**Kick-off memo: heavy handling arm**

Our customer runs forging and machining lines on several sites, and repairs its own machines. It needs a floor-standing, six-axis jointed robot arm to move heavy workpieces between presses, machine tools and pallets. We plan for 300 a year.

**Work**
- Carry 185 kg, gripper included, with a reach of 2,606 mm from the vertical axis to the wrist centre.
- Hold 1,000 N m across the tool's axis at the wrist, and 500 N m about it.
- Swing through 350° at 120°/s, and turn the tool at 240°/s.
- Return to a taught point within ±0.1 mm.
- Run 30,000 h before the drives need an overhaul.

**Site**
- The floor plates exist. Each has eight M20 anchors, at (±222, ±172) and (±172, ±222) mm from the vertical axis.
- Site cranes allow 1,400 kg.
- With the arm upright, nothing behind the vertical axis may pass a radius of 700 mm.
- 0 to 45 °C, dust and coolant splashes, IP54.
- Supply: 380 V three-phase, 7 kVA.
- The grippers fit ISO 9409-1-125-6-M10. Two 12 mm air hoses and a signal line must reach the arm's elbow.

**Upkeep**
- The customer's fitters must be able to change any motor without taking the arm apart.
- Positions must survive a power cut.

**Cost**
Aim for a works cost of 25,000 dollars, without the control cabinet.

**Means**
We have the shop of a mid-sized machinery builder: sheet metal, welding, turning, milling, gear cutting, grinding, painting and assembly. Outside firms forge, cast in iron and light metal, mould plastics and rubber, harden, plate, and make electronics.

## Design

**What hangs on the shoulder**

The payload weighs 185 × 9.81 = 1,815 N. I number the axes J1 to J6 from the floor. Links of 1,075 mm from J2 to J3 and 1,231 mm from J3 to the wrist centre, with J2 set 300 mm ahead of J1, add up to 2,606 mm. With the arm leaning 71° forward and the forearm level, the tool face is 2.57 m from J2, so the payload alone asks 4.7 kN m there. With the links' own weight I estimate 10.8 kN m.

A motor alone would need 10,800 / (171 × 0.85) = 74 N m through a 171:1 reducer. That is twice what a 5.5 kW servo gives. A counterweight taking off 7 kN m would weigh about 790 kg even on a 0.9 m lever, which breaks the 1,400 kg limit. A gas cylinder is lighter, but the customer would have to keep it charged. I choose steel springs in a housing that swings on two trunnions at the turret's back.

The rod pulls on the lower arm 200 mm from J2. At full forward lean it has drawn out 184 mm. The springs give 113 N/mm and 14 kN as fitted, so they pull 14 + 0.113 × 184 = 35 kN on a lever of 199 mm, or 7 kN m. One spring of the same 225 mm mean diameter and eight coils would need 32 mm wire. With two end coils it would be solid at 320 mm, and only 282 mm is left. At most seven coils fit, of 31 mm wire, and they are stressed to about 680 MPa. Four nested springs share the load and see about 495 to 585 MPa, all before curvature. With it the innermost swings between about 220 and 700 MPa, so their fatigue life must be worked out with the maker. Each trunnion takes 17.5 kN on a needle bearing rated at 73 kN static.

**Where the motors go**

A linkage could drive the forearm from a motor at the shoulder, but it adds pivots to grease and limits the fold. I put the J3 motor in the elbow, on its axis. J2 is built the same way, so both share one motor plate. The cost aim also holds me to two motor sizes: 35 N m for J1 to J3 and 12 N m for J4 to J6. All have brakes.

The wrist motors could sit behind the elbow and drive through nested tubes, but those would fill the bore that the cables need. I put them inside the forearm, 448 and 304 mm from J5, with toothed belts. At 9.7 kg each, they cost J3 about 160 N m.

**Axis by axis**

Bought cycloidal reducers carry each next link on their own main bearings. At 85 to 90% efficiency:

- J1 has no weight to lift. The payload's inertia is 185 × 2.887² = 1,540 kg m², about 2,900 with the arm. The rated 3,100 N m is inside 35 × 130.6 × 0.85 = 3,880. A peak of 7,800 N m reaches 120°/s in about 0.8 s. The tipping moment of about 13 kN m goes through this reducer's bearing, so its rating must be confirmed with the supplier.
- J2 gives 4,900 N m. I estimate that the balancer leaves it at most that in forward work, but 5,300 with the loaded forearm thrown over to the back.
- J3 gives 4,600 N m against an estimated 4,500 at full stretch, with the load's centre at the tool face.
- J4 and J5 give 1,160 N m each. The need is 1,000 plus about 60 for the wrist's own weight.
- J6 is rated at 550 N m against 500. Its motor could hold 12 × 75 × 0.85 = 765.

Gear stages sit on the motor side of the reducers, so that their play is divided. J1's 0.1 mm at a radius of 110 mm becomes 0.1 / 110 / 35.61 × 2,887 = 0.07 mm at the tool face.

A fixed J1 stop would cost the width of stop and peg: 2 × asin(38 / 254) = 17°, leaving 343°. I use a dog that the turret's peg swings aside by 20°, which allows the full 350°.

**Castings that hold their shape**

The lower arm is a box of about 252 × 214 mm at the waist with 17 mm walls. Drive peak and balancer together put 19 kN m on it, which would be about 20 MPa at the waist. Stiffness decides, then: under 10.8 kN m its bending drops the tool face by about 0.6 mm. Aluminium in the same section would give more than twice that. A welded box would need jigs, stress relief and long seams 300 times a year.

Turret, lower arm, elbow and wrist body are therefore ductile iron, and the base is plain cast iron. The forearm hangs far out, so it is aluminium A356. All are sand castings with cores, since patterns cost little at this volume. They carry 4 mm of machining stock, and in the lower arm both reducers' seats face one way, to be cut in one set-up. Lugs and pads are thicker than the walls round them and need chills or risers.

Spur gears are hobbed from 16MnCr5 and case-hardened. Shafts and round plates are turned. Flat covers and brackets are laser-cut, which needs no tools.

**Getting cables through six joints**

Two 40 mm conduits rise through J1's hollow reducer, leave the turret in loops beside J2, pass up inside the lower arm and loop again to the elbow. One carries the leads of the J3 to J6 motors; those of J1 and J2 run by themselves. The other carries the air hoses and signals to fittings on the elbow. The wrist motors' leads go through J4's bore, and J6 is hollow too. A lithium pack in the base feeds the encoders when power is off.

**Building and mending it**

The base comes first, then J1's reducer, the turret and its motor. The lower arm is hoisted on with both its reducers. The balancer is closed in a press, hung, and pinned with the arm upright, when its three pivots are nearly in line. Elbow, forearm with wrist, covers and tool adapter follow. The harness is drawn in before its clamps and covers are closed.

The J1 motor lifts out upward, J2's and J3's come out sideways and J4's to the rear, once the conduits' bracket behind it is unscrewed. The wrist motors sit on slides behind the side covers, and the same slides tension the belts. J2's and J3's grease stays behind a seal in the motor plate. A brake leaves with its motor, so the arm must be propped first.

**Check against the brief**

- Payload, 185 kg: to be tested reaching forward with the load's centre at the tool face, where the estimates leave J2 no margin (4,900 of 4,900 N m) and J3 about 2%. Missed for steady holding thrown over to the back, where J2 is 8% over its rating. With the load 211 mm ahead of the face, as the 1,000 N m at the wrist allows, J3 needs about 4,900 N m at full stretch, and J2 up to 5,300 even in forward work. These are misses too: J2 needs a stronger balancer or a larger drive, and J3 a larger drive. Until then the controller must end such holds after 10 s by setting the brakes, which hold 50 × 156 = 7,800 N m at J3 and more at J2.
- Reach: missed. The links measure 2,606 mm, but J2 stops at 71° and the wrist centre gets 2,547 mm out. At 90° the innermost spring would have 188 mm and is solid at 234. The turret must set J2 59 mm further ahead, with a longer balancer rod and more tipping on J1.
- Wrist moments: met by the drives, 1,100 N m after the wrist's own weight, and 550. Friction helps in holding, so J5's motor needs at most 1,060 / 108 = 9.8 of its 12 N m. The tilting load on J6's main bearing is to be confirmed with its supplier.
- Swing: met, 350°; 120°/s takes 2,610 of the motor's 3,000 rpm.
- Tool speed: met at 240°/s with J5 still, at exactly 3,000 rpm. With J5 at full speed against it, J6 loses 2°/s. Gearing of 74:1 in place of 75:1 would end that miss.
- Repeatability: to be tested.
- Drive life: to be tested. J3's reducer is sold for 3.7 kN m over 6,000 h. At an estimated mean of 2 kN m that becomes 6,000 × 1.85^3.33 = 46,500 h at its rated speed. The real speeds and the other reducers are still to be worked out.
- Mass: met as drawn, 1,270 of 1,400 kg; the changes below must fit in the rest.
- Rear radius: met, about 615 of 700 mm at the balancer's tail.
- Anchors, air and signals: met, with eight 24 mm holes at the plates' places, and two 12 mm fittings and a signal socket on the elbow.
- Tool face: met in threads, pilot, pin hole and rim. The rim is 160 mm across, as in the standard; at 156 mm, grippers could centre only in the pilot.
- Temperature: to be tested. Seals are NBR.
- IP54: missed. Coolant splashed on the harness can run down J1's open tube to the connectors in the base. The tube needs a boot, but as J1 turns, the two conduits and four leads twist and draw in, the outer leads by about 30 mm. How a boot can follow them and stay tight has to be worked out and tried. Coolant caught in the turret's bowl leaves by two drains at its foot. It stands no higher than the ring round the hub, 369 - 331 = 38 mm below the tube's mouth; the shelf's drains alone lie 9 mm above that mouth. The connector plate has a gasket on a milled face, or IP54 would fail there too. The belly cover has none, and the belt bays resist only dust and splashes. At the belly a gasket would not help: the forearm's room is open toward the wrist, and the motors in it are IP67.
- Supply: to be tested. Full torque at full speed exceeds the motors' lasting power. J1's peak alone is 7,800 × 2.09 = 16 kW, so the controller must cap the whole draw at 7 kVA, and starts slow down; the cycle times left have to be worked out.
- Motor changes: met, with the arm propped.
- Positions after a power cut: served by the pack; its holding time is to be tested.
- Cost: not costed; quotes are needed before release. Two motor sizes, the shared motor plate, sand castings and laser-cut plates serve it.

Some weak spots stay open. The conduits bend on about 70 mm in the turret, tight for their 40 mm: their maker must confirm it, or they need more room. They are wearing parts to inspect at each grease change. J4 and J6 have no hard stops; only the controller ends their travel, so its limits must be safety-rated, or J4's leads may be torn. Two others are worse. J1's stop has no rubber, though a runaway arm may carry its load 2,887 + 59 + 211 = 3,157 mm out. With the motor's rotor I estimate 3,500 kg m², which at 3,000 rpm brings 0.5 × 3,500 × 2.41² = 10 kJ: peg, dog and buffers must be sized for that, with more travel than the 4° now left past each end. The 25 × 10 mm buffers of J2, J3 and J5 need the same: at J2 the load alone brings 0.5 × 185 × 2.57² × 1.84² = 2 kJ. J5's brake sits before its belt, so a broken belt lets the wrist drop. J6's is alike. Each needs a second brake past its belt, closed by a sensor if the belt breaks.

These changes aren't yet in the model that follows; all hold up its release:

1. Make the wrist and the ends of travel safe.
2. Redraw turret and balancer for the reach, and close J1's tube round the harness.
3. Give J2 and J3 the torque for every hold, and J6 its speed.

design.py (build123d, millimetres) builds the pieces and their assembly, and ends with product, the parts list, where each made piece names the folder of its shop programs. Its other words: bodies: what moves as one, the first standing still; joins: how the copies of a body hold; joints: a tree, each at 0 in the pose drawn; loops: pins that close a linkage; couples: gears, screws, belts and cables; followers: pushed along until they touch; springs: their two ends; cables: drawn only; order: each copy with the way it comes from, and how far; show: about six seconds of the product at work; stands: false if it is held, hung or bolted down; mounted: what a wall, door or bench holds; pushed: stays until it is moved on; yearly: how many are made in a year; spec: the ratings, loads, sizes and flows of such a product; drives: what moves each axis; tools: tool points with their payload; tolerances: datums, sizes and fits that matter, by piece. Part 1 of 5:

FILE: design.py
"""A six-axis handling robot, 185 kg at 2606 mm. The arm reaches toward -x; the lower arm lies on +y."""
import math
from bisect import bisect
from collections import namedtuple
from functools import cache
from itertools import accumulate

from build123d import *


X, Y, Z = Vector(1, 0, 0), Vector(0, 1, 0), Vector(0, 0, 1)
O = Vector(0, 0, 0)

# ---------------------------------------------------------------- axes
SHOULDER_AHEAD, SHOULDER_HIGH = 300, 670
ARM_LENGTH, ELBOW_RISE, FOREARM_LENGTH, TOOL_LENGTH = 1075, 225, 1210, 340
J2 = Vector(-SHOULDER_AHEAD, 0, SHOULDER_HIGH)
J3 = J2 + Z * ARM_LENGTH
J4 = J3 + Z * ELBOW_RISE
J5 = J4 - X * FOREARM_LENGTH
RANGES = {"J1": (-175, 175), "J2": (-71, 60), "J3": (-70, 95), "J4": (-200, 200), "J5": (-120, 120), "J6": (-210, 210)}  # at the end of J2's range the wrist centre is 2547 out, the tool face 2887
OVERRUN = 3  # degrees from the end of a range to its buffer; J4 and J6 have none, the controller alone ends their ranges

# ---------------------------------------------------------------- shop standards
STOCK, BLEND = 4, 4  # machining stock on castings, and the radius of their blends
PLAY = 0.04  # comes off a pilot's diameter
FLOAT = 0.15  # the same, of a plate that its shaft or bearing centres before the screws are drawn
GRIP, TUBE_GRIP = 0.06, 0.09  # interference of pressed hubs and bushes, and of thin tubes
OUTER_FIT, INNER_FIT, SMALL_FIT = 0.03, 0.02, 0.01  # interference of a large bearing's rings, and of both rings of a small one
RUN = 0.1  # on the diameter, between what turns and what stands in a bought unit
AXIAL_ROOM = 1  # beside a bearing that only steadies what a reducer locates
EDGE = 0.5  # lead-in chamfer of turned pieces
PITCH = {3: 0.5, 4: 0.7, 5: 0.8, 6: 1, 8: 1.25, 10: 1.5, 12: 1.75, 16: 2}
CLEAR = {3: 3.4, 4: 4.5, 5: 5.5, 6: 6.6, 8: 9, 10: 11, 12: 13.5, 16: 17.5, 20: 24}
COUNTERBORE = {4: 8, 5: 10, 6: 11, 8: 15, 10: 18, 12: 20, 16: 26}
CAP_HEAD = {3: (5.5, 2.5), 4: (7, 3), 5: (8.5, 4), 6: (10, 5), 8: (13, 6), 10: (16, 8), 12: (18, 10), 16: (24, 14)}  # ISO 4762: head, key
BUTTON_HEAD = {3: (5.7, 1.65, 2), 4: (7.6, 2.2, 2.5), 5: (9.5, 2.75, 3), 6: (10.5, 3.3, 4)}  # ISO 7380: head, height, key
SUNK_HEAD = {6: (13.44, 3.72, 4), 8: (17.92, 4.96, 5), 10: (22.4, 6.2, 6)}  # ISO 10642: head, height, key
WASHERS = {6: (6.4, 12, 1.6), 12: (13, 24, 2.5)}  # ISO 7089: bore, outside, thickness
NUTS = {4: (7, 3.2), 6: (10, 5.2), 20: (24, 5), 30: (46, 24)}  # across flats, height
Key = namedtuple("Key", "wide high long sunk hub")  # DIN 6885 A, with its depth in the shaft and in the hub
KEYS = {15: Key(5, 5, 12, 3, 2.3), 19: Key(6, 6, 25, 3.5, 2.8), 35: Key(10, 8, 50, 5, 3.3), 100: Key(8, 7, 25, 4, 3.3)}  # by shaft
ORing = namedtuple("ORing", "bore cord")
GROOVES = {2: (2.6, 1.5), 3: (4.2, 2.3)}  # by cord: width and depth, for a squeeze of a quarter
HUB_RING, ADAPTER_RING = ORing(124, 3), ORing(98, 3)  # on the carriers and the motor plates
CASE_RINGS = {"J1": ORing(385, 3), "J2": ORing(282, 2), "J3": ORing(252, 2), "J4": ORing(214, 2)}  # between pilot and screws
# J1's carrier and J6's case, whose faces the pinions' rooms cross, the flanges of the J1 and J4 motors and the journal sleeve are put on with liquid gasket
SHEET, BEND_R = 3.04, 3

# ---------------------------------------------------------------- servo motors, with brake and absolute encoder
Motor = namedtuple("Motor", "frame flange stator brake encoder cap pilot circle screw shaft reach collar rotor end_screw key_at plug plug_at")
LARGE = Motor(frame=180, flange=20, stator=190, brake=55, encoder=55, cap=104, pilot=114.3, circle=200, screw=12, shaft=35, reach=79, collar=42, rotor=110, end_screw=10, key_at=44, plug=32, plug_at=78)
SMALL = Motor(frame=110, flange=14, stator=140, brake=48, encoder=42, cap=96, pilot=95, circle=130, screw=8, shaft=19, reach=51, collar=25, rotor=62, end_screw=6, key_at=35, plug=20, plug_at=112)
MOTOR_PILOT, PLUG_THREAD = 3, 7  # heights of pilot and shaft collar, and of the sockets

# ---------------------------------------------------------------- gears: module, teeth of pinion and wheel, face width
Stage = namedtuple("Stage", "module pinion wheel width")
J1_STAGE, J4_STAGE, J6_STAGE = Stage(2.5, 24, 88, 25), Stage(2, 24, 102, 20), Stage(1.5, 26, 78, 20)
J1_OFFSET, J4_OFFSET, J6_OFFSET = (s.module * (s.pinion + s.wheel) / 2 for s in (J1_STAGE, J4_STAGE, J6_STAGE))
BACKLASH, PINION_NOSE = 0.1, 2
REDUCTION = {"J1": 35.61, "J2": 171, "J3": 156, "J4": 26, "J5": 81, "J6": 25}
MITRE_MODULE, MITRE_TEETH, MITRE_FACE, MITRE_BACK, MITRE_HUB, MITRE_BORE = 2, 21, 9, 34, 32, 15

# ---------------------------------------------------------------- base and J1
BASE_TOP, BASE_FOOT_R, BASE_TOP_R, BASE_WALL = 207, 234, 221, 34
FOOT_SQUARE, FOOT_HIGH, FOOT_PAD, FOOT_CORNER = 500, 42, 135, 60
RIB_APART, RIB_THICK, RIB_TOP = 150, 16, 172
ANCHORS = [(sx * a, sy * b) for sx in (1, -1) for sy in (1, -1) for a, b in ((222, 172), (172, 222))]
BOX_FRONT, BOX_BACK, BOX_WIDE, BOX_HIGH, BOX_WALL, TUNNEL_WIDE = 300, 400, 486, 203, 16, 270
DECK_UNDER, DECK_TOP, DECK_BOSS, TUNNEL_HIGH = 136, 166, 190, 132
CLAMP_RIB, CLAMP_RIB_THICK, BASE_CONDUITS, BASE_LEADS = Vector(214, 0, 76), 48, [(-12, -62), (-12, 62)], [(12, 0)]  # the harness hangs in saddles under a rib
J1_CASE_D, J1_CASE_TOP, J1_NOTCH, J1_SPIGOT, J1_SPIGOT_DEEP, J1_CASE_CIRCLE = 440, 272, 245, 380, 12, 414
J1_NOTCHES = [11.25 + 22.5 * k for k in range(16)]
J1_CASE_ANGLES = [a + s * 4.2 for a in J1_NOTCHES for s in (-1, 1)]
J1_CARRIER_D, J1_CARRIER_TOP, J1_CARRIER_CIRCLE, J1_CARRIER_ANGLES = 384, 299, 322, range(-30, 211, 20)
J1_INPUT_D, J1_INPUT_TOP, J1_GEAR_CIRCLE, J1_GEAR_BORE, J1_GEAR_WEB = 138, 313, 122, 106, 12
J1_TUBE_D, J1_TUBE_BORE, J1_TUBE_FOOT, J1_TUBE_TOP = 100, 88.9, 170, 366
J1_MOTOR, J1_PAD = Vector(0, -J1_OFFSET, 390), 168
DOG_PIVOT, DOG_REACH, DOG_WIDE, DOG_THICK, DOG_SWING = Vector(352, 0, 229), 102, 36, 19.8, 20
DOG_BLOCK, DOG_POST, DOG_POST_AT = (72, 150, 24), (30, 30, 20), (-18, 50)
DOG_PIN, DOG_PIN_LONG, DOG_PIN_SUNK, DOG_PIN_THREAD, DOG_TAIL = 16, 25, 5, 18, 20  # ISO 7379, M12; its shoulder stands in the block
DOG_SCREWS = [(18, 58), (18, -58)]
PLATE_SCREWS = [(y, z) for y in (-233, -80, 80, 233) for z in (10, 193)]
Socket = namedtuple("Socket", "y z long")  # heavy-duty connectors, bulkhead housings of sizes 24B and 16B
POWER_SOCKET, ENCODER_SOCKET, SOCKET_WIDE, SOCKET_HIGH = Socket(115, 102, 140), Socket(30, 97, 113), 43, 29
USER_SOCKET, AIR_INLETS, BOX_CAPS = (190, 150), [(190, 100), (190, 58)], [(362, 175), (362, -175)]
BULKHEAD, HOSE_D = 20, 12  # panel thread M20 x 1.5 of the air fittings and signal sockets
BOARD_AT, BOARD_SIZE, BOARD_HOLES, STANDOFF = (-172, 138), (84, 64, 1.6), [(sx * 37, sy * 27) for sx in (1, -1) for sy in (1, -1)], 10
EARTH_AT, TERMINAL_RING, TERMINAL_THICK, TERMINAL_NECK, TERMINAL_BARREL, TERMINAL_SLEEVE = (166, 62), 12, 1, 13, 5.6, (6.7, 13.5)
BATTERY_AT, BATTERY_SIZE, BATTERY_EARS = (-172, 64), (60, 58, 30), [(38, 0), (-38, 0)]

# ---------------------------------------------------------------- turret
TURRET_UNDER, TURRET_FLOOR, TURRET_RING, TURRET_WALL, GEAR_ROOM_TOP = 293, 314, 331, 20, 342
# height, front, back, -y side, +y side, x and y of the widest lines, fullness of the four quarters
TURRET_ROWS = [(TURRET_UNDER + 2, -228, 238, -224, 290, 0, 0, (4, 1.65, 2, 2.2)), (335, -260, 258, -249, 372, 0, 0, (5, 1.35, 2.1, 2.3)),
               (400, -310, 285, -268, 405, -5, 0, (6, 1.3, 2.1, 2.4)), (470, -372, 316, -270, 410, -22, 0, (6, 1.3, 2.1, 2.4)),
               (540, -432, 346, -266, 410, -60, 0, (6, 1.6, 2.1, 2.6)), (620, -476, 376, -249, 410, -120, 0, (6, 2, 2.2, 2.5)),
               (700, -484, 390, -202, 410, -200, 0, (6, 2, 2.3, 2)), (770, -468, 394, -148, 410, -270, 0, (6, 2, 2.5, 1.7)),
               (815, -448, 396, -104, 410, -295, 0, (6, 2, 2.6, 1.7)), (848, -428, 398, -48, 410, -300, 0, (6, 2, 2.6, 1.7))]
TURRET_RIM = [(-117, 692), (-82, 632), (-23, 566), (62, 499), (144, 449), (235, 416)]
TURRET_BACK = [(-300, 416), (-150, 416, 60), (-20, 590), (14, 590), (14, 450, 70), (346, 450, 70), (346, 560), (420, 560)]  # the back wall's top edge: y, z
SHOULDER_R, SHOULDER_BORE, SHOULDER_FACE = 172, 272, 18
TURRET_SIDE, FORK_THICK, FORK_FRONT, TRUNNION_BOSS = 383, 40, 252, 66
BACK_FOOT, BACK_TOP, BACK_Y, GUSSET_TOP = 184, (305, 492), (-160, 200), 466  # the back wall thickens toward the hub, and a gusset carries the inner fork down to it
WEB_TOE = (-126, 357)  # the web under the shoulder runs out between two screws, on the gear room
LUG_X, LUG_HOLES, LUG_MINUS, LUG_PLUS, LUG_ROOT = 110, (318, 358), -272, 387, -216
LEDGE_Y, LEDGE_TOP = 190, 378  # the shelf inside the bowl's +y side
PEG_R, PEG_D, PEG_FOOT, PEG_BOSS_R = 254, 40, 230, 27
SLOT_X, SLOT_Z, SLOT_HIGH = (92, 246), 406, 56

# ---------------------------------------------------------------- J2 and J3: along the axis from the carrier's face
Cycloid = namedtuple("Cycloid", "carrier flange pilot circle")
J2_GEAR, J3_GEAR = Cycloid(carrier=250, flange=325, pilot=280, circle=303), Cycloid(carrier=222, flange=295, pilot=250, circle=273)
J2_FACE, J3_FACE = 2, 54
CARRIER_CIRCLE, CARRIER_SCREWS, CASE_SCREWS = 164, 18, 24
HOUSING_FACE, SKIRT, FLANGE_FRONT, FLANGE_BACK, PILOT_END, CYCLOID_END, POCKET_END, HUB_END = 16, 28, 36, 60, 74, 112, 117, 133
JOINT_WALL, MOTOR_PLATE_D, MOTOR_PLATE_THICK, MOTOR_PLATE_CIRCLE = 40, 238, 24, 216
MOTOR_PLATE_ANGLES = [a + s for a in (0, 90, 180, 270) for s in (-12, 12)]
INPUT_D, HUB_PORT = 50, 100
STOP_SIZE, STOP_SPOTS, BUFFER_D, BUFFER_HIGH, STOP_LUG = (64, 34, 30), [(-19, 0), (3, 0)], 25, 10, 36
STOP_SINK = 13
J2_STOP_R, J2_STOP_SEAT, J2_LUGS = 198, 26, (143, 72)
J3_STOP_R, J3_STOP_SEAT, J3_LUGS = 192, 102, (168, 57)

# ---------------------------------------------------------------- lower arm, from J2: height, front, back, inner face, outer face, and how much of the walls' lean the inner face takes
ARM_ROWS = [(-110, -140, 330, 102, 268, 0), (-40, -174, 310, 102, 273, 0), (30, -198, 252, 102, 279, 0), (95, -214, 180, 102, 288, 0), (165, -228, 108, 102, 300, 0),
            (230, -237, 69, 102, 308, 0), (330, -241, 53, 102, 318, 6), (430, -234, 53, 103, 325, 8), (580, -205, 59, 108, 328, 8), (730, -172, 80, 112, 326, 8),
            (830, -160, 117, 110, 319, 8), (920, -159, 149, 105, 305, 8), (1020, -162, 165, 104, 277, 8), (1110, -164, 166, 104, 250, 8), (1245, -164, 166, 104, 214, 8)]
ARM_WALL, ARM_CORNER, ARM_LEAN, ARM_HEAD_R, ARM_HUB_R = 17, 26, 8, 159, 174
ARM_HEM = [(172, -36), (130, -4), (70, 32), (-10, 48), (-130, 48), (-175, 54), (-215, 80)]  # lower edge of the outer wall
ARM_RECESS = [(0, 132), (92, 92), (128, 0), (108, -90), (52, -170), (-18, -200), (-84, -160), (-122, -80), (-132, 0), (-92, 94)]  # from J3
ARM_WINDOWS, ARM_WINDOW_D = [(-80, 372), (-33, 720)], 102
ARM_PADS = [(x, 332, z) for x, z in ((-74, 165), (-35, 805))]
ROD_PIN, ROD_LUG_R, ROD_SLOT = Vector(200, 0, 5), 50, 52

# ---------------------------------------------------------------- balancer, along its axis from the trunnions
BALANCER_Y = 180
TRUNNION = Vector(313, BALANCER_Y, 628)
EYE = J2 + ROD_PIN + Y * BALANCER_Y
EYE_AT = (EYE - TRUNNION).length
CAN_BACK, CAN_FRONT, CAN_R, CAN_BORE, CAN_COLLAR, CAN_COLLAR_R, CAN_FLAT, CAN_END = -220, 292, 142, 260, 236, 154, 147, 16
CAN_BOSS, CAN_BOSS_D, CAN_CIRCLE, CAN_LID_D, CAN_LID_CIRCLE, CAN_MOUTH = 160, 104, 278, 172, 154, 130
CAN_ANGLES = [a + s for a in (0, 180) for s in (-55, -33, -11, 11, 33, 55)]
FRONT_D, FRONT_THICK, FRONT_SPIGOT, BUSH_D, BUSH_LONG = 300, 25, 6, 62, 60
ROD_D, ROD_THREAD, EYE_R, EYE_WIDE, EYE_NECK = 50, 30, 47, 44, (56, 88)
DISC_BACK, DISC_FACE, DISC_D, SEAT_STEP = -190, -180, 252, 5
Coil = namedtuple("Coil", "outside wire active preload")
# nested, 113 N/mm together: 14 kN as fitted, 35 kN and 7 kN m at the forward end of J2
SPRINGS = {"Outer": Coil(250, 25, 8, 135), "Middle": Coil(194, 20, 10, 135), "Inner": Coil(148, 16, 13, 130), "Core": Coil(110, 13, 16, 85)}
PIVOT_D, PIVOT_RACE, PIVOT_BEARING, PIVOT_WIDE = 45, 52, 68, 22  # needle bearing RNA4909, sealed on its outer side, on a loose inner ring
THRUST_WASHER, END_PLAY = (52, 78, 2), 0.25  # between the housing and each pin's shoulder
TRUNNION_CAP, TRUNNION_CIRCLE, TRUNNION_SEAT = 110, 96, 60
ROD_PIN_CAP, ROD_PIN_CIRCLE, ROD_PIN_SEAT, ROD_PIN_FACE, ROD_PIN_FLOOR = 80, 67, 55, 254, 141

# ---------------------------------------------------------------- elbow, from J3: x, y from and to, z from and to, y and z of the widest lines, fullness
ELBOW_FRONT, ELBOW_WALL, ELBOW_RING_R, ELBOW_BORE, ELBOW_RIM = -575, 13, 172, 296, -92
ELBOW_ROWS = [(ELBOW_FRONT, -130, 130, 95, 355, 0, 225, 2), (-430, -130, 130, 94, 355, 0, 225, 2), (-330, -130, 130, 83, 355, 0, 223, (2, 2, 2.2, 2)),
              (-255, -128, 126, 58, 354, 0, 218, (2.1, 2.1, 3, 2.1)), (-200, -122, 116, 16, 350, 0, 212, (2.3, 2.3, 4.2, 2.2)), (-165, -112, 106, -38, 340, 0, 204, (2.5, 2.5, 5.5, 2.6)),
              (-120, -98, 98, -92, 322, 0, 190, (2.8, 2.8, 6, 3)), (-50, -86, 92, -110, 285, 0, 165, (3, 3, 6, 3)), (50, -74, 66, -110, 215, 0, 115, (3, 3, 6, 3))]
ELBOW_BACK, ELBOW_BACK_WALL = -220, 28
ELBOW_SLOPE = [(ELBOW_BACK, 256), (-150, 250), (-80, 235), (0, 199), (70, 148)]
J4_MOTOR_ANGLE = 47
J4_MOTOR = Vector(ELBOW_BACK, J4_OFFSET * math.cos(math.radians(J4_MOTOR_ANGLE)), ELBOW_RISE + J4_OFFSET * math.sin(math.radians(J4_MOTOR_ANGLE)))
J4_SEAT, J4_FLANGE_D, J4_FLANGE_THICK, J4_PILOT, J4_CASE_CIRCLE = -540, 243, 22, 212, 230
J4_CARRIER_D, J4_CARRIER_FACE, J4_CARRIER_CIRCLE, J4_INPUT_D, J4_INPUT_FACE, J4_INPUT_CIRCLE = 190, -587, 162, 134, -500, 116
J4_WHEEL_LONG, J4_DRIVE_D, J4_DRIVE_BORE, J4_DRIVE_PILOT, J4_BEARING, J4_BEARING_WIDE = 32, 100, 88.9, 96, 116, 8
LINER_D, LINER_BORE, LINER_COLLAR, COLLAR = 80, 69.85, 87, 3  # the cable tubes of J4 and J6; each is pressed up to a collar, which the carrier shuts in
J4_PORTS = [(-20, 307), (-66, 277)]
SIDE_BOSS_X, SIDE_BOSS_Y, SIDE_BOSS_Z = (-322, -186), -186, (176, 284)
HATCH_AT, HATCH_LONG, HATCH_WIDE, HATCH_HIGH = Vector(-412, -142, ELBOW_RISE), 150, 92, 32
HATCH_SCREWS, HATCH_WAY = [(-62, 0), (62, 34), (62, -34)], (96, 52, 24)
ELBOW_BRACKET_Y, ELBOW_BRACKET_SCREWS = 134, [(x, z) for x in (-74, -44) for z in (184, 222)]

# ---------------------------------------------------------------- forearm, from J5: x, half width, half height, fullness
ROOT_FACE, ROOT_WALL = FOREARM_LENGTH + ELBOW_FRONT - 2, 20
FOREARM_ROWS = [(-125, 187, 108, 7), (0, 187, 112, 7), (150, 187, 124, 7), (290, 187, 130, 7), (410, 187, 133, 7), (480, 183, 133, 6), (530, 173, 132, 4.4),
                (570, 157, 131, 3.1), (605, 139, 131, 2.3), (ROOT_FACE, 130, 130, 2)]
FOREARM_WALL, LAND, CHEEK, WEB, BAY_FLOOR, CROTCH, TIP_R = 11, 160, 116, 134, 131, 225, 107
COVER_EDGE = [(-105, 0), (-91, 52), (-52, 91), (10, 106), (156, 118), (283, 123), (410, 126), (470, 121), (520, 100), (554, 62), (566, 0)]
COVER_SCREWS = [(x, s * z) for x, z in ((-75, 61), (30, 99), (156, 110), (283, 115), (410, 118), (542, 63)) for s in (1, -1)]
COVER_DOME, COVER_ROOM, COVER_SEAT = [(0, 0), (12, 2), (23, 9), (30, 22), (34, 48)], [(0, 17), (15, 19), (25, 28), (29, 49)], 9  # height, inset
GASKET, GASKET_SET = 1, 0.85  # as cut, and as squeezed
BELLY_X, BELLY_SIZE, BELLY_Z = 402, (264, 196, 2.28), -134
BELLY_SCREWS = [(BELLY_X + x, s * y) for x, y in ((-96, 80), (0, 88), (96, 80)) for s in (1, -1)]
BELT_PITCH, BELT_WIDE, BELT_Y, PULLEY_FOOT = 8, 20, 172.5, 148
BELT_BACK, BELT_LAND, BELT_TOOTH = 1.55, 0.69, [(0.96, 3.17), (1.77, 2.61), (2.37, 1.56), (2.9, 0)]  # profile 8M, from the pitch line
PULLEY_SMALL, PULLEY_LARGE, J5_BELT_TEETH, J6_BELT_TEETH, WRIST_MOTOR_DROP = 24, 32, 140, 100, 24
SLIDE_RISE, SLIDE_CORNER, MOTOR_WAY = 14, 32, (118, 146, 14)  # a slide shuts the opening that its motor goes in by
LEAD_PAD, BUNDLE_D, BUNDLE_EARS = Vector(490, 0, 98), 22, 23  # the wrist motors' leads are clamped under the roof
SLIDE_SIZE, SLIDE_SCREWS = (152, 162, 7.94), [(sx * 67, sz * 26) for sx in (1, -1) for sz in (1, -1)]

# ---------------------------------------------------------------- wrist, from J5
J5_FLANGE_D, J5_FLANGE_TOP, J5_PILOT, J5_CASE_CIRCLE, J5_CARRIER_D, J5_CARRIER_FACE, J5_CARRIER_CIRCLE = 176, 148, 142, 160, 128, 72, 98
J5_CASE_END, OUTPUT_CUP, OUTPUT_FOOT = 88, 138, 53
J5_STOP_R, J5_STOP_Y, J5_BOSS_Y, J5_LUG = 72, -99, -86, (40, 68, -110)  # a lug on the wrist's neck meets two buffers inside the cheek
WRIST_R, WRIST_FACE, WRIST_NECK, WRIST_NECK_R, OUTPUT_TOP, OUTPUT_CIRCLE, OUTPUT_SPIGOT = 100, 80, -112, 50, 112, 178, 150
NOSE_R, NOSE_FACE, GEAR_FLOOR, J6_PILOT, J6_CASE_CIRCLE, J6_CASE_FRONT = 110, -140, -94, 176, 198, -190
J6_CARRIER_D, J6_CARRIER_FACE, J6_INPUT_D, J6_INPUT_FACE, J6_GEAR_CIRCLE, J6_GEAR_BORE, J6_GEAR_PILOT = 168, -204, 110, -122, 96, 83, 88
JOURNAL_D, JOURNAL_BEARING, JOURNAL_WIDE, JOURNAL_END, JOURNAL_PILOT, JOURNAL_CIRCLE = 90, 115, 13, -148, 58, 72  # bearing 6818
JOURNAL_ANGLES = (0, 60, 120, 240, 300)
SHAFT_D, SHAFT_BEARING, SHAFT_WIDE = 20, 47, 14  # bearing 6204
CROSS_SEAL, SEAL_SHOULDER = (SHAFT_D, 35, 5), 1.2  # between the cross shaft's bearings, it keeps the mitre gears' grease from the belt
KEEPERS = [(-J6_OFFSET + 16, s * 25.5) for s in (1, -1)]
TOOL_CIRCLE, TOOL_PILOT, TOOL_PIN = 125, 80, 10  # ISO 9409-1-125-6-M10, with five more threads between
ADAPTER_FLANGE_D, ADAPTER_ROOT_R, ADAPTER_TIP_R, ADAPTER_FLOOR, WINDOW = 182, 86, 80, 18, (96, 80, 17)
ADAPTER_ANGLES = [a + s for a in (0, 90, 180, 270) for s in (-15, 15)]

# ---------------------------------------------------------------- harness
CONDUIT_D, SADDLE_EARS, SADDLE_WIDE, SADDLE_THICK, SADDLE_APART = 40, 34, 18, 1.5, 30
CONDUIT_BEND, CONDUIT_LEAD_OUT, CONDUIT_OFF = 150, 22, 21  # in the base: radius up into J1's tube, run past the saddle, and place beside the axis
LEAD_D, LEAD_EARS, SHELF_Z, SHELF_REACH = 32, 28, 312, 80
CABLE_WAY, J2_CABLE_WAY, J3_CABLE_WAY = 38, J2 + Vector(20, -146, -108), Vector(-108, -48, 50)  # cored holes for the motors' cables
STAND_HIGH, STAND_WIDE, STAND_LEG, STAND_FOOT, STAND_SCREW = 70, 60, 52, 30, (70, 17)


# ================================================================ tools of the drawing office
Seat = namedtuple("Seat", "at up size high")  # a milled face or recess: middle of its floor, the way it opens, diameter or (length, width, corner), height cleared
Round = namedtuple("Round", "start outside inside", defaults=((),))  # a turned piece along z: where it starts, and each step's diameter and end
Hole = namedtuple("Hole", "at way d deep kind thread sunk", defaults=("plain", None, 0))  # kind: plain, flat (bottomed) or reamed; thread: size, pitch, depth; sunk: a countersink's diameter


def cos(degrees):
    return math.cos(math.radians(degrees))


def sin(degrees):
    return math.sin(math.radians(degrees))


def plane(at, up):
    """A plane at a point, with its x along the robot's x where it can be."""
    return Plane(at, x_dir=Y if abs(up.X) > 0.9 else X - up * up.X, z_dir=up)


def side(y=0):
    """The robot seen from -y: a sketch's u and v are x and z."""
    return Plane((0, y, 0), x_dir=X, z_dir=-Y)


def ring(on, d, angles, z=0):
    """Points of a hole circle on a plane: a count, or a list of angles."""
    angles = [360 * (k + 0.5) / angles for k in range(angles)] if isinstance(angles, int) else angles
    return [on.from_local_coords((d / 2 * cos(a), d / 2 * sin(a), z)) for a in angles]


def tapped(points, way, m, deep, pitch=None):
    pitch = pitch or PITCH[m]
    return [Hole(p, way, round(m - pitch + 0.001, 1), deep + 2 * pitch, "plain", (m, pitch, deep)) for p in points]


def tapped_through(points, way, m, thick):
    return tapped(points, way, m, thick + 2 * PITCH[m] + 0.5)


def drilled(points, way, d, deep, kind="plain"):
    return [Hole(p, way, d, deep, kind) for p in points]


def counterbored(points, way, m, sink, deep):
    return drilled(points, way, COUNTERBORE[m], sink, "flat") + drilled(points, way, CLEAR[m], deep)


def countersunk(points, way, m, deep):
    return [Hole(p, way, CLEAR[m], deep, sunk=SUNK_HEAD[m][0]) for p in points]


def rod(at, way, d, long):
    return Solid.make_cylinder(d / 2, long, plane(at, way))


def slab(x, y, z):
    return Solid.make_box(x[1] - x[0], y[1] - y[0], z[1] - z[0], Plane((x[0], y[0], z[0])))


def outline(points):
    """A closed outline through (u, v), with a corner rounded where a radius follows; a list among the points is a smooth run."""
    runs = []
    for k, p in enumerate(points):
        if isinstance(p, (list, Edge)):
            runs.append(Edge.make_spline([Vector(*q) for q in p]) if isinstance(p, list) else p)
        elif len(p) == 3:
            here = Vector(*p[:2])
            end = lambda q, last: q @ last if isinstance(q, Edge) else Vector(*(q[-last] if isinstance(q, list) else q)[:2])
            a, b = ((q - here).normalized() for q in (end(points[k - 1], 1), end(points[(k + 1) % len(points)], 0)))
            half = math.radians(a.get_angle(b)) / 2
            back = p[2] / math.tan(half)
            runs.append(Edge.make_three_point_arc(here + a * back, here + (a + b).normalized() * (p[2] / math.sin(half) - p[2]), here + b * back))
        else:
            runs.append(Vector(*p))
    ends = [(r, r) if isinstance(r, Vector) else (r @ 0, r @ 1) for r in runs]
    edges = []
    for k, run in enumerate(runs):
        edges += [] if isinstance(run, Vector) else [run]
        if (ends[k][1] - (start := ends[(k + 1) % len(runs)][0])).length > 1e-5:
            edges.append(Edge.make_line(ends[k][1], start))
    return Face(Wire(edges))


def arc(centre, r, start, end):
    return Edge.make_three_point_arc(*((centre[0] + r * cos(a), centre[1] + r * sin(a)) for a in (start, (start + end) / 2, end)))


def oblong(long, wide, corner, at=(0, 0)):
    return outline([(at[0] + sx * long / 2, at[1] + sy * wide / 2, corner) for sx, sy in ((1, 1), (-1, 1), (-1, -1), (1, -1))])


def prism(face, on, high):
    return Solid.extrude(on * face, on.z_dir * high)


def across(face, y0, y1):
    """An outline in x and z, from y0 to y1."""
    return prism(face, side(y1), y1 - y0)


def turned(points, on=Plane.XY):
    """A profile of (radius, height) turned about a plane's z."""
    return Solid.revolve(Plane(on.origin, x_dir=on.x_dir, z_dir=-on.y_dir) * outline(points), 360, Axis(on.origin, on.z_dir))


def contour(start, steps, sign, edge=EDGE):
    """The (radius, z) of a stepped outside (sign 1) or bore (sign -1), with a chamfer on each edge that stands out."""
    points, z = [], start
    for k, (d, end) in enumerate(steps):
        proud = [d > 0 and (not 0 <= n < len(steps) or sign * (d - steps[n][0]) > 3 * edge) for n in (k - 1, k + 1)]
        points += [(d / 2 - sign * edge, z), (d / 2, z + edge)] if proud[0] else [(d / 2, z)]
        points += [(d / 2, end - edge), (d / 2 - sign * edge, end)] if proud[1] else [(d / 2, end)]
        z = end
    return points


def lathed(piece):
    inside = contour(piece.start, piece.inside or [(0, piece.outside[-1][1])], -1)
    return turned(contour(piece.start, piece.outside, 1) + inside[::-1])


def seat_room(seat):
    return prism(oblong(*seat.size), plane(seat.at, seat.up), seat.high) if isinstance(seat.size, tuple) else rod(seat.at, seat.up, seat.size, seat.high)


def hole_room(hole):
    """A hole with its thread at the major diameter; it starts 0.5 outside the face."""
    steps = [(hole.thread[0] / 2, -0.5), (hole.thread[0] / 2, hole.thread[2]), (hole.d / 2, hole.thread[2])] if hole.thread else [(hole.d / 2, -0.5)]
    if hole.sunk:
        steps = [(hole.sunk / 2 + 0.5, -0.5), (hole.d / 2, (hole.sunk - hole.d) / 2)]
    point = 0 if hole.kind == "flat" else hole.d / 2 * math.tan(math.radians(31))
    return turned([(0, -0.5), *steps, (hole.d / 2, hole.deep), (0, hole.deep + point)], plane(hole.at, hole.way))


def machine(seats=(), holes=()):
    """Cuts seats and holes from the part that is being built."""
    for seat in seats:
        add(seat_room(seat), mode=Mode.SUBTRACT)
    for flat in (True, False):
        if rooms := [hole_room(h) for h in holes if (h.kind == "flat") == flat]:
            add(rooms, mode=Mode.SUBTRACT)


def even(rows, count):
    """Rows at even steps, on curves that pass through the given ones and never overshoot them."""
    steps = [b[0] - a[0] for a, b in zip(rows, rows[1:])]
    rates = [[(v - u) / h for u, v in zip(a, b)] for a, b, h in zip(rows, rows[1:], steps)]
    slopes = [rates[0], *([2 * p * q / (p + q) if p * q > 0 else 0 for p, q in zip(a, b)] for a, b in zip(rates, rates[1:])), rates[-1]]
    out = []
    for i in range(count):
        s, k = i * sum(steps) / (count - 1), 0
        while k < len(steps) - 1 and s > steps[k]:
            s, k = s - steps[k], k + 1
        t, h = s / steps[k], steps[k]
        out.append([(1 + 2 * t) * (1 - t) ** 2 * a + t * (1 - t) ** 2 * h * p + t * t * (3 - 2 * t) * b + t * t * (t - 1) * h * q for a, b, p, q in zip(rows[k], rows[k + 1], slopes[k], slopes[k + 1])])
    return out


def inset(rows, wall):
    """The rows of the room inside a wall."""
    near = [(rows[max(k - 1, 0)], rows[min(k + 1, len(rows) - 1)]) for k in range(len(rows))]
    return [(r[0], *(r[i] + wall * min(math.hypot(1, (b[i] - a[i]) / (b[0] - a[0])), 1.6) * (1 if i % 2 else -1) for i in range(1, 5)), *r[5:]) for r, (a, b) in zip(rows, near)]


def oval(w, u0, u1, v0, v1, um, vm, *fullness):
    """A section at height w, of four quarters: 2 is an ellipse, 6 nearly square."""
    points = []
    for k, n in enumerate(fullness):
        turns = [90 * (k + i / 200) for i in range(201)]
        a, b = (u1 if k in (0, 3) else u0) - um, (v1 if k < 2 else v0) - vm
        fine = [Vector(um + a * round(abs(cos(t)), 12) ** (2 / n), vm + b * round(abs(sin(t)), 12) ** (2 / n), w) for t in turns]
        run = [0, *accumulate((q - p).length for p, q in zip(fine, fine[1:]))]
        spots = [(bisect(run, s := run[-1] * i / 8) - 1, s) for i in range(8)]
        points += [fine[i] + (fine[i + 1] - fine[i]) * ((s - run[i]) / (run[i + 1] - run[i])) for i, s in spots]
    way = lambda i: (8 * (points[(i + 1) % 32] - points[i - 1]) - points[(i + 2) % 32] + points[i - 2]) / 12
    return Wire([Edge.make_spline([points[(k + i) % 32] for i in range(9)], [way(k) / pace, way((k + 8) % 32) / pace], parameters=[i * pace for i in range(9)], scale=False) for k, pace in ((4, 1), (12, 2), (20, 1), (28, 2))])


def sculpted(rows, on, wall=0, count=22):
    """A smooth body through ovals along a plane's z, or the room inside its wall."""
    rows = [(*r[:7], *(r[7] if isinstance(r[7], tuple) else [r[7]] * 4)) for r in rows]
    return Solid.make_loft([on * oval(*r) for r in even(inset(rows, wall), count)])


def belt_span(teeth, small, large):
    """Centre distance of two pulleys in a belt of so many teeth."""
    r1, r2 = (n * BELT_PITCH / (2 * math.pi) for n in (small, large))
    span = teeth * BELT_PITCH / 2
    for _ in range(20):
        lean = math.asin((r2 - r1) / span)
        span = (teeth * BELT_PITCH - r1 * (math.pi - 2 * lean) - r2 * (math.pi + 2 * lean)) / (2 * math.cos(lean))
    return span


def stop_planes(centre, radius, lugs, joint, y, up):
    """Where the two stop blocks of a joint stand: x points at the lug that comes, z away from the seat."""
    gap = math.degrees((STOP_SIZE[0] / 2 + BUFFER_HIGH + STOP_LUG / 2) / radius) + OVERRUN
    angles = (lugs[0] - RANGES[joint][0] + gap, lugs[1] - RANGES[joint][1] - gap)
    return [Plane(centre + Vector(radius * cos(a), y, radius * sin(a)), x_dir=Vector(sin(a), 0, -cos(a)) * s, z_dir=up) for a, s in zip(angles, (1, -1))]


def spots(on, points, z=0):
    return [on.from_local_coords((u, v, z)) for u, v in points]


# ---------------------------------------------------------------- frames that several pieces share
ALONG_X = Plane(O, x_dir=Y, z_dir=X)
J2_ON, J3_ON = plane(Y * J2_FACE, Y), plane(Y * J3_FACE, Y)  # the carriers' faces, from their own axes
J4_ON = plane(Z * ELBOW_RISE, X)  # from J3
J4_BEARING_ON = J4_ON.offset(ELBOW_BACK - ELBOW_BACK_WALL)
J5_SPAN, J6_SPAN = belt_span(J5_BELT_TEETH, PULLEY_SMALL, PULLEY_LARGE), belt_span(J6_BELT_TEETH, PULLEY_SMALL, PULLEY_SMALL)
J5_BUFFERS = [plane(Vector(-J5_STOP_R, J5_STOP_Y, s * (J5_LUG[1] / 2 + BUFFER_HIGH)).rotate(Axis.Y, a), (-Z * s).rotate(Axis.Y, a)) for s in (1, -1) for a in [s * (RANGES["J5"][1] + OVERRUN)]]
J5_MOTOR = Vector(math.sqrt(J5_SPAN**2 - WRIST_MOTOR_DROP**2), WEB, -WRIST_MOTOR_DROP)
J6_MOTOR = Vector(math.sqrt(J6_SPAN**2 - WRIST_MOTOR_DROP**2), -WEB, -WRIST_MOTOR_DROP)
J2_STOPS = stop_planes(J2, J2_STOP_R, J2_LUGS, "J2", J2_STOP_SEAT, Y)
J3_STOPS = stop_planes(Z * ARM_LENGTH, J3_STOP_R, J3_LUGS, "J3", J3_STOP_SEAT, -Y)
STAND_SPOTS = [(STAND_SCREW[0], s * STAND_SCREW[1]) for s in (1, -1)]
# conduit stands: origin under the middle of the clamp, x toward the foot, y along the conduits, z away from the casting
STAND_SKEW = 6  # the first is turned, so that drill and driver pass the shoulder
TURRET_STANDS = [Plane((242, -72, 500), x_dir=(sin(STAND_SKEW), cos(STAND_SKEW), 0), z_dir=(-cos(STAND_SKEW), sin(STAND_SKEW), 0)), Plane((14, TURRET_SIDE, 446), x_dir=(-sin(12), 0, -cos(12)), z_dir=Y)]
ARM_STANDS = [Plane((-10, 162, -34), x_dir=-X, z_dir=(0, cos(14), sin(14))), Plane((-10, 204, 992), x_dir=X, z_dir=(0, cos(14), -sin(14)))]
ELBOW_STAND = Plane((76, 98, 208), x_dir=-X, z_dir=Z)


# ================================================================ castings: each as poured, then as machined
def joint_housing(on, gear):
    """The wall of J2 or J3 that carries carrier and motor plate: the rooms that are cast in it, its seats and its holes."""
    at, floor = on.from_local_coords, -JOINT_WALL
    rooms = [turned([(0, floor - 6), (58, floor - 6), (56, -26, 6), (30, -26), (30, -12), (56, -12, 6), (58, STOCK), (gear.carrier / 2 - STOCK, STOCK), (gear.carrier / 2 - STOCK, 40), (0, 40)], on)]
    seats = [Seat(on.origin, Y, gear.carrier, HOUSING_FACE + 1), Seat(at((0, 0, floor)), -Y, MOTOR_PLATE_D, STOCK + 1)]
    holes = counterbored(ring(on, CARRIER_CIRCLE, CARRIER_SCREWS, floor), Y, 16, 18, JOINT_WALL + 2) + tapped(ring(on, MOTOR_PLATE_CIRCLE, MOTOR_PLATE_ANGLES, floor), Y, 8, 18)
    return rooms, seats, holes, drilled(ring(on, 84, range(0, 360, 60), -26), Y, 9, 16)  # the last: grease passages


def arm_hub(on, gear):
    """The pocket in the lower arm that holds a reducer's case: the room that is cast, its seats and its holes."""
    at, wide, narrow = on.from_local_coords, gear.flange / 2 + 3, gear.pilot / 2 - STOCK
    room = turned([(0, 0), (wide, 0), (wide, FLANGE_BACK - STOCK), (narrow, FLANGE_BACK - STOCK), (narrow, POCKET_END, 4), (0, POCKET_END)], on)
    seats = [Seat(at((0, 0, FLANGE_BACK)), -Y, gear.flange + 2, STOCK + 1), Seat(at((0, 0, PILOT_END + 1)), -Y, gear.pilot, PILOT_END - FLANGE_BACK + 2)]
    return room, seats, tapped(ring(on, gear.circle, CASE_SCREWS, FLANGE_BACK), Y, 12, 25), ring(on, 2 * HUB_PORT, (180, 100) if gear is J3_GEAR else (60, 100), HUB_END)


def ports(points, way, deep):
    """Grease ports M10 x 1, for DIN 906 taper plugs, which seal in the thread."""
    return [Hole(p, way, 9, deep + 2, "plain", (10, 1, 11)) for p in points]


def stop_lug(radius, angle, y0, y1, root):
    return prism(outline([(root, -STOP_LUG / 2), (radius + 16, -STOP_LUG / 2, 5), (radius + 16, STOP_LUG / 2, 5), (root, STOP_LUG / 2)]), Plane(Y * y1, x_dir=(cos(angle), 0, sin(angle)), z_dir=-Y), y1 - y0)


def stand_pad(on, deep):
    return prism(oblong(38, STAND_WIDE + 6, 6, (STAND_SCREW[0], 0)), on, -deep)


# ---------------------------------------------------------------- base
BASE_SEATS = [Seat(O, -Z, (2 * BOX_BACK + 40, FOOT_SQUARE + 40, 20), STOCK + 1), Seat(Z * BASE_TOP, Z, 2 * BASE_TOP_R + 6, STOCK + 1), Seat(Z * (BASE_TOP - J1_SPIGOT_DEEP - 1), Z, J1_SPIGOT, 14),
              Seat(Z * (DECK_BOSS - 12), Z, J1_TUBE_D + 20, 13), Seat(Vector(DOG_PIVOT.X - 10, 0, BOX_HIGH + 2), Z, (DOG_BLOCK[0] + 30, DOG_BLOCK[1] + 30, 12), STOCK + 1),
              Seat(Vector(BOX_BACK, 0, BOX_HIGH / 2), X, (BOX_WIDE + 40, BOX_HIGH + 40, 20), STOCK + 1)]
BASE_DRAINS = [Vector(x, 0, DECK_UNDER) for x in (-130, 130)]
BASE_FILLER = Vector(0, -BASE_TOP_R - 5, 176)
BOARD_ON, BATTERY_ON, EARTH_ON = (plane(Vector(BOX_FRONT + BOX_WALL, *at), X) for at in (BOARD_AT, BATTERY_AT, EARTH_AT))
BASE_CLAMP_SCREWS = spots(Plane(CLAMP_RIB), [(u, v + s * ears) for places, ears in ((BASE_CONDUITS, SADDLE_EARS), (BASE_LEADS, LEAD_EARS)) for u, v in places for s in (1, -1)])
DOG_BLOCK_ON = Plane((DOG_PIVOT.X - 10, 0, BOX_HIGH + 2))
BASE_HOLES = (tapped(ring(Plane.XY, J1_CASE_CIRCLE, J1_CASE_ANGLES, BASE_TOP), -Z, 12, 25) + tapped_through(spots(DOG_BLOCK_ON, DOG_SCREWS), -Z, 12, 22)
              + [h for x, y in ANCHORS for h in drilled([Vector(x, y, FOOT_HIGH)], -Z, 40, 2, "flat") + drilled([Vector(x, y, FOOT_HIGH)], -Z, CLEAR[20], FOOT_HIGH + 2)]
              + tapped([Vector(BOX_BACK, y, z) for y, z in PLATE_SCREWS], -X, 6, 13) + ports(BASE_DRAINS, Z, DECK_TOP - DECK_UNDER)
              + ports([BASE_FILLER], Y, 42) + drilled([Vector(x, y, BOX_HIGH) for x, y in BOX_CAPS], -Z, 25, 22)
              + tapped(spots(BOARD_ON, BOARD_HOLES), -X, 3, 7) + tapped(spots(BATTERY_ON, BATTERY_EARS), -X, 4, 8) + tapped([EARTH_ON.origin], -X, 6, 11) + tapped(BASE_CLAMP_SCREWS, Z, 6, 13))


@cache
def base_casting():
    half, low = FOOT_SQUARE / 2, -STOCK
    with BuildPart() as base:
        add(turned([(0, low), (BASE_FOOT_R, low), (BASE_TOP_R, BASE_TOP + STOCK), (0, BASE_TOP + STOCK)]))
        for turn in (0, 90, 180, 270):
            corner = Plane.XY.offset(low).rotated((0, 0, turn))
            add(prism(outline([(half - FOOT_PAD - 30, 150), (150, half - FOOT_PAD - 30), (half, half - FOOT_PAD, 18), (half, half, FOOT_CORNER), (half - FOOT_PAD, half, 18)]), corner, FOOT_HIGH - low))
            for s in (1, -1):
                rib = Plane(corner.from_local_coords((s * (RIB_APART / 2 + RIB_THICK / 2) * cos(45), -s * (RIB_APART / 2 + RIB_THICK / 2) * cos(45), -low)), x_dir=corner.x_dir + corner.y_dir, z_dir=corner.x_dir - corner.y_dir)
                add(prism(outline([(190, 20), (262, 20), (262, FOOT_HIGH + 2), (207, RIB_TOP), (190, RIB_TOP)]), rib, -s * RIB_THICK))
        with BuildPart(mode=Mode.PRIVATE) as box:
            add(slab((BOX_FRONT, BOX_BACK + STOCK), (-BOX_WIDE / 2, BOX_WIDE / 2), (low, BOX_HIGH)))
            fillet(box.edges().filter_by(lambda e: e.center().X < BOX_BACK - 1 and e.center().Z > 0), 18)
        add(box.part)
        add(prism(outline([(-TUNNEL_WIDE / 2, low), (TUNNEL_WIDE / 2, low), (TUNNEL_WIDE / 2, 168, 30), (-TUNNEL_WIDE / 2, 168, 30)]), ALONG_X.offset(150), BOX_FRONT - 145))
        add(slab((200, BOX_FRONT + 20), (-BOX_WIDE / 2 + 8, BOX_WIDE / 2 - 8), (low, 30)))
        add(prism(oblong(DOG_BLOCK[0] + 6, DOG_BLOCK[1] + 6, 8), DOG_BLOCK_ON.offset(STOCK), -20))
        fillet(base.edges(Select.NEW), BLEND)
        add(rod(BASE_FILLER, Y, 22, 12))
        # the room under the deck, the tunnel and the connector box
        add(turned([(0, low - 1), (BASE_FOOT_R - BASE_WALL, low - 1), (BASE_TOP_R - BASE_WALL + 4, DECK_UNDER, 20), (J1_TUBE_D / 2 + 3, DECK_UNDER), (J1_TUBE_D / 2 + 3, DECK_BOSS), (J1_TUBE_D / 2 + 22, DECK_BOSS), (J1_TUBE_D / 2 + 24, DECK_TOP, 5),
                    (J1_SPIGOT / 2 - STOCK, DECK_TOP, 6), (J1_SPIGOT / 2 - STOCK, BASE_TOP + 10), (0, BASE_TOP + 10)]), mode=Mode.SUBTRACT)
        add(prism(outline([(-TUNNEL_WIDE / 2 + 14, low - 1), (TUNNEL_WIDE / 2 - 14, low - 1), (TUNNEL_WIDE / 2 - 14, TUNNEL_HIGH, 20), (-TUNNEL_WIDE / 2 + 14, TUNNEL_HIGH, 20)]), ALONG_X.offset(120), BOX_FRONT - 100), mode=Mode.SUBTRACT)
        add(prism(oblong(BOX_WIDE - 40, BOX_HIGH - 40, 12, (0, BOX_HIGH / 2)), ALONG_X.offset(BOX_FRONT + BOX_WALL), BOX_BACK - BOX_FRONT), mode=Mode.SUBTRACT)
        add(across(oblong(CLAMP_RIB_THICK, 66, 3, (CLAMP_RIB.X, CLAMP_RIB.Z + 33)), -TUNNEL_WIDE / 2 + 8, TUNNEL_WIDE / 2 - 8))
    return base.part


@cache
def make_base():
    with BuildPart() as base:
        add(base_casting())
        machine(BASE_SEATS, BASE_HOLES)
    return base.part


# ---------------------------------------------------------------- turret
SHOULDER_ON = plane(J2 + Y * J2_FACE, Y)
SHOULDER_ROOMS, SHOULDER_SEATS, SHOULDER_HOLES, SHOULDER_PASSAGES = joint_housing(SHOULDER_ON, J2_GEAR)
FORK_FACES = [plane(TRUNNION + Y * s * (TURRET_SIDE - BALANCER_Y), Y * s) for s in (1, -1)]
TURRET_FILLERS = [Vector(x, 62, GEAR_ROOM_TOP + 16) for x in (-72, 72)]
TURRET_DRAINS = [Vector(x, y, 362) for x in (-50, 50, 165) for y in (240, 290)]  # in the shelf
BOWL_DRAINS = [Vector(x, 206, 321) for x in (140, 170)]  # from a pocket under the shelf into the foot of the bowl
TURRET_SEATS = [Seat(Z * TURRET_UNDER, -Z, 2 * 210, STOCK + 1), Seat(Z * J1_CARRIER_TOP, -Z, J1_CARRIER_D, 7), Seat(Z * (J1_TUBE_TOP + 1), -Z, J1_TUBE_D, 30),
                Seat(J1_MOTOR, Z, (J1_PAD + 2, J1_PAD + 2, 17), STOCK + 1), Seat(J1_MOTOR - Z * 5, Z, LARGE.pilot, 6), *SHOULDER_SEATS,
                *[s for f in FORK_FACES for s in (Seat(f.origin, f.z_dir, TRUNNION_CAP + 8, 14), Seat(f.origin - f.z_dir * (FORK_THICK + 1), f.z_dir, TRUNNION_SEAT, FORK_THICK + 2))]]

TURRET_HOLES = (SHOULDER_HOLES + SHOULDER_PASSAGES + ports(TURRET_FILLERS, -Z, 16) + drilled(TURRET_DRAINS, Z, 9, 18) + drilled(BOWL_DRAINS, -Y, 12, 18)
                + drilled(ring(Plane.XY, J1_CARRIER_CIRCLE, J1_CARRIER_ANGLES, J1_CARRIER_TOP), Z, CLEAR[16], TURRET_RING - J1_CARRIER_TOP + 1)
                + tapped(ring(Plane(J1_MOTOR), LARGE.circle, 4), -Z, 12, 23) + [h for f in FORK_FACES for h in tapped(ring(f, TRUNNION_CIRCLE, range(0, 360, 30)), -f.z_dir, 6, 14)]
                + [h for y, way in ((LUG_MINUS, Y), (LUG_PLUS, -Y)) for h in tapped([Vector(s * LUG_X, y, z) for s in (1, -1) for z in LUG_HOLES], way, 12, 20)]
                + [h for on in J2_STOPS for h in tapped(spots(on, STOP_SPOTS), -Y, 12, 21)] + [h for on in TURRET_STANDS for h in tapped(spots(on, STAND_SPOTS), -on.z_dir, 6, 12)])


@cache
def turret_casting():
    x, z, r = J2.X, J2.Z, SHOULDER_R
    fork = [(TRUNNION.X + TRUNNION_BOSS * cos(a), TRUNNION.Z + TRUNNION_BOSS * sin(a)) for a in range(-35, 126, 20)]
    skin, room = sculpted(TURRET_ROWS, Plane.XY), sculpted(TURRET_ROWS, Plane.XY, TURRET_WALL)
    with BuildPart(mode=Mode.PRIVATE) as hollow:
        add(room & slab((-600, 600), (-400, TURRET_SIDE - FORK_THICK + 6), (TURRET_FLOOR, 800)))
        add(rod(J2 - Y * 300, Y, 2 * r, 400), mode=Mode.SUBTRACT)
        add(prism(outline([(LEDGE_Y, 280), (LEDGE_Y, LEDGE_TOP, 14), (420, LEDGE_TOP), (420, 280)]), ALONG_X.offset(-400), 800), mode=Mode.SUBTRACT)
        add(across(outline([(BACK_FOOT, 280), (BACK_FOOT, TURRET_RING), BACK_TOP, (400, BACK_TOP[1]), (400, 280)]), *BACK_Y), mode=Mode.SUBTRACT)
    with BuildPart() as turret:
        # the bowl, which sweeps up round the shoulder
        add(skin - hollow.part)
        over = arc((x, z), r, 205, 28)
        add(across(outline([over, [tuple(over @ 1)] + TURRET_RIM, (TURRET_RIM[-1][0], 900), (-600, 900), (-600, 470), tuple(over @ 0 - (over % 0) * 140)[:2]]), -400, 500), mode=Mode.SUBTRACT)
        add(prism(outline([*TURRET_BACK, (420, 900), (-300, 900)]), ALONG_X.offset(TURRET_RIM[-1][0] - 1), 300), mode=Mode.SUBTRACT)
        add(prism(outline([(SHOULDER_FACE, 900), (SHOULDER_FACE, 412, 60), (500, 412), (500, 900)]), ALONG_X.offset(-600), 600 + TURRET_RIM[-1][0] + 1), mode=Mode.SUBTRACT)
        add(slab((-400, 500), (TURRET_SIDE - 1, 500), (200, 900)), mode=Mode.SUBTRACT)
        # the web under the shoulder, and the ears of the stops
        add(across(outline([(-388, 508), (-296, 400), (-247, 335), (-224, TURRET_FLOOR - 4), (WEB_TOE[0], TURRET_FLOOR - 4), [WEB_TOE, (-178, 384), (-196, 440), (-176, 520), (-140, 610)], (-300, 610)]), -12, 8))
        for on in J2_STOPS:
            toward = (J2 + Y * J2_STOP_SEAT - on.origin).dot(on.y_dir) > 0
            add(prism(oblong(STOP_SIZE[0] + 4, 56, 8, (0, 9 if toward else -9)), on, -34))
        # the trunnion fork
        add(across(outline([fork, [(200, 628), (110, 560), (5, 472)], (-50, 408), (-95, 366), (232, 366), [(254, 400), (278, 462), (312, 516)]]), TURRET_SIDE - FORK_THICK, TURRET_SIDE))
        add(across(outline([fork, (FORK_FRONT, 652, 30), (FORK_FRONT, GUSSET_TOP, 60), (BACK_FOOT, TURRET_RING), (246, TURRET_RING), (284, 420), (322, 520)]), 2 * BALANCER_Y - TURRET_SIDE, 2 * BALANCER_Y - TURRET_SIDE + FORK_THICK))
        add([rod(f.origin - f.z_dir * 2, f.z_dir, TRUNNION_CAP + 4, STOCK + 2) for f in FORK_FACES])
        add(rod(TRUNNION - Y * 220, Y, TRUNNION_SEAT - 2 * STOCK, 440), mode=Mode.SUBTRACT)
        add(across(oblong(SLOT_X[1] - SLOT_X[0], SLOT_HIGH, SLOT_HIGH / 2 - 2, (sum(SLOT_X) / 2 - 6, SLOT_Z + 1)), 300, 420), mode=Mode.SUBTRACT)
        # pockets between the ribs under the shelf
        add([prism(outline([(206, 270), (206, 362, 10), (420, 362), (420, 270)]), ALONG_X.offset(x0), x1 - x0) for x0, x1 in ((-96, -6), (10, 96), (124, 214))], mode=Mode.SUBTRACT)
        # lugs for the forklift pockets, the stop peg, and pads
        for s in (1, -1):
            lug = oblong(30, 70, 12, (s * LUG_X, sum(LUG_HOLES) / 2))
            add([across(lug, LUG_MINUS, LUG_ROOT), across(lug, 200, LUG_PLUS)])
        add(stand_pad(TURRET_STANDS[0], 16))
        add(turned([(0, PEG_FOOT), (PEG_D / 2, PEG_FOOT, 3), (PEG_D / 2, 304), (PEG_BOSS_R, 306), (PEG_BOSS_R, 352), (0, 352)], Plane((-PEG_R, 0, 0))))
        add(prism(oblong(76, 26, 10, (105, 350)), ALONG_X.offset(254), 20))
        fillet(turret.edges(Select.NEW), BLEND)
        # the hub on J1, with the gear room and the motor's seat
        add(turned([(0, TURRET_UNDER - STOCK), (206, TURRET_UNDER - STOCK), (206, TURRET_FLOOR - 2), (188, TURRET_RING, 6), (140, TURRET_RING, 5), (136, GEAR_ROOM_TOP + 16, 10), (64, GEAR_ROOM_TOP + 16), (62, J1_TUBE_TOP), (0, J1_TUBE_TOP)]))
        add(rod(J1_MOTOR - Z * 70, Z, 132, 50))
        add(prism(oblong(J1_PAD, J1_PAD, 16), Plane(J1_MOTOR + Z * STOCK), -32))
        add(prism(oblong(J1_PAD + 31, J1_PAD + 31, 31), Plane(J1_MOTOR + Z * 120), 200), mode=Mode.SUBTRACT)
        add(turned([(0, 280), (J1_CARRIER_D / 2 - STOCK, 280), (J1_CARRIER_D / 2 - STOCK, J1_CARRIER_TOP - STOCK), (124, J1_CARRIER_TOP - STOCK), (121, GEAR_ROOM_TOP, 6), (J1_TUBE_D / 2 - STOCK, GEAR_ROOM_TOP), (J1_TUBE_D / 2 - STOCK, 368), (0, 368)]), mode=Mode.SUBTRACT)
        add(rod(J1_MOTOR - Z * 110, Z, 88, 120), mode=Mode.SUBTRACT)
        add([rod(J2 + Y * (J2_FACE - JOINT_WALL - STOCK), -Y, SHOULDER_BORE, 300)], mode=Mode.SUBTRACT)
        fillet(turret.edges(Select.NEW), BLEND)
        add([*SHOULDER_ROOMS, rod(J2_CABLE_WAY, X, CABLE_WAY, 170)], mode=Mode.SUBTRACT)
    return turret.part


@cache
def make_turret():
    with BuildPart() as turret:
        add(turret_casting())
        machine(TURRET_SEATS, TURRET_HOLES)
    return turret.part


# ---------------------------------------------------------------- lower arm, from J2
ARM_HEAD_ON = plane(Z * ARM_LENGTH + Y * J3_FACE, Y)
ARM_HUBS = [arm_hub(J2_ON, J2_GEAR), arm_hub(ARM_HEAD_ON, J3_GEAR)]
ARM_PORTS = [p for hub in ARM_HUBS for p in hub[3]]
ROD_PIN_ON = plane(ROD_PIN + Y * ROD_PIN_FACE, Y)
ARM_SEATS = [*[s for hub in ARM_HUBS for s in hub[1]], Seat(ROD_PIN_ON.origin, Y, ROD_PIN_CAP + 6, 40), Seat(ROD_PIN + Y * (BALANCER_Y + ROD_SLOT / 2 - 1), Y, ROD_PIN_SEAT, 52), Seat(ROD_PIN + Y * ROD_PIN_FLOOR, Y, PIVOT_D, 14)]
ARM_HOLES = ([h for hub in ARM_HUBS for h in hub[2]] + ports(ARM_PORTS, -Y, HUB_END - POCKET_END) + tapped(ring(ROD_PIN_ON, ROD_PIN_CIRCLE, range(0, 360, 45)), -Y, 5, 12)
             + tapped([Vector(x + dx, y, z) for x, y, z in ARM_PADS for dx in (-40, 0, 40)], -Y, 10, 15)
             + [h for on in J3_STOPS for h in tapped(spots(on, STOP_SPOTS), Y, 12, 21)] + [h for on in ARM_STANDS for h in tapped(spots(on, STAND_SPOTS), -on.z_dir, 6, 12)])


def arm_body(wall):
    """The bowed box beam, or the room inside it."""
    corner = ARM_CORNER - wall
    sections = [Plane.XY.offset(z) * outline([(x0 + lean, y0, corner), (x1 - lean, y0, corner), (x1 - ARM_LEAN + lean, y1, corner), (x0 + ARM_LEAN - lean, y1, corner)]).outer_wire()
                for z, x0, x1, y0, y1, lean in even(inset(ARM_ROWS, wall), 26)]
    return Solid.make_loft(sections)
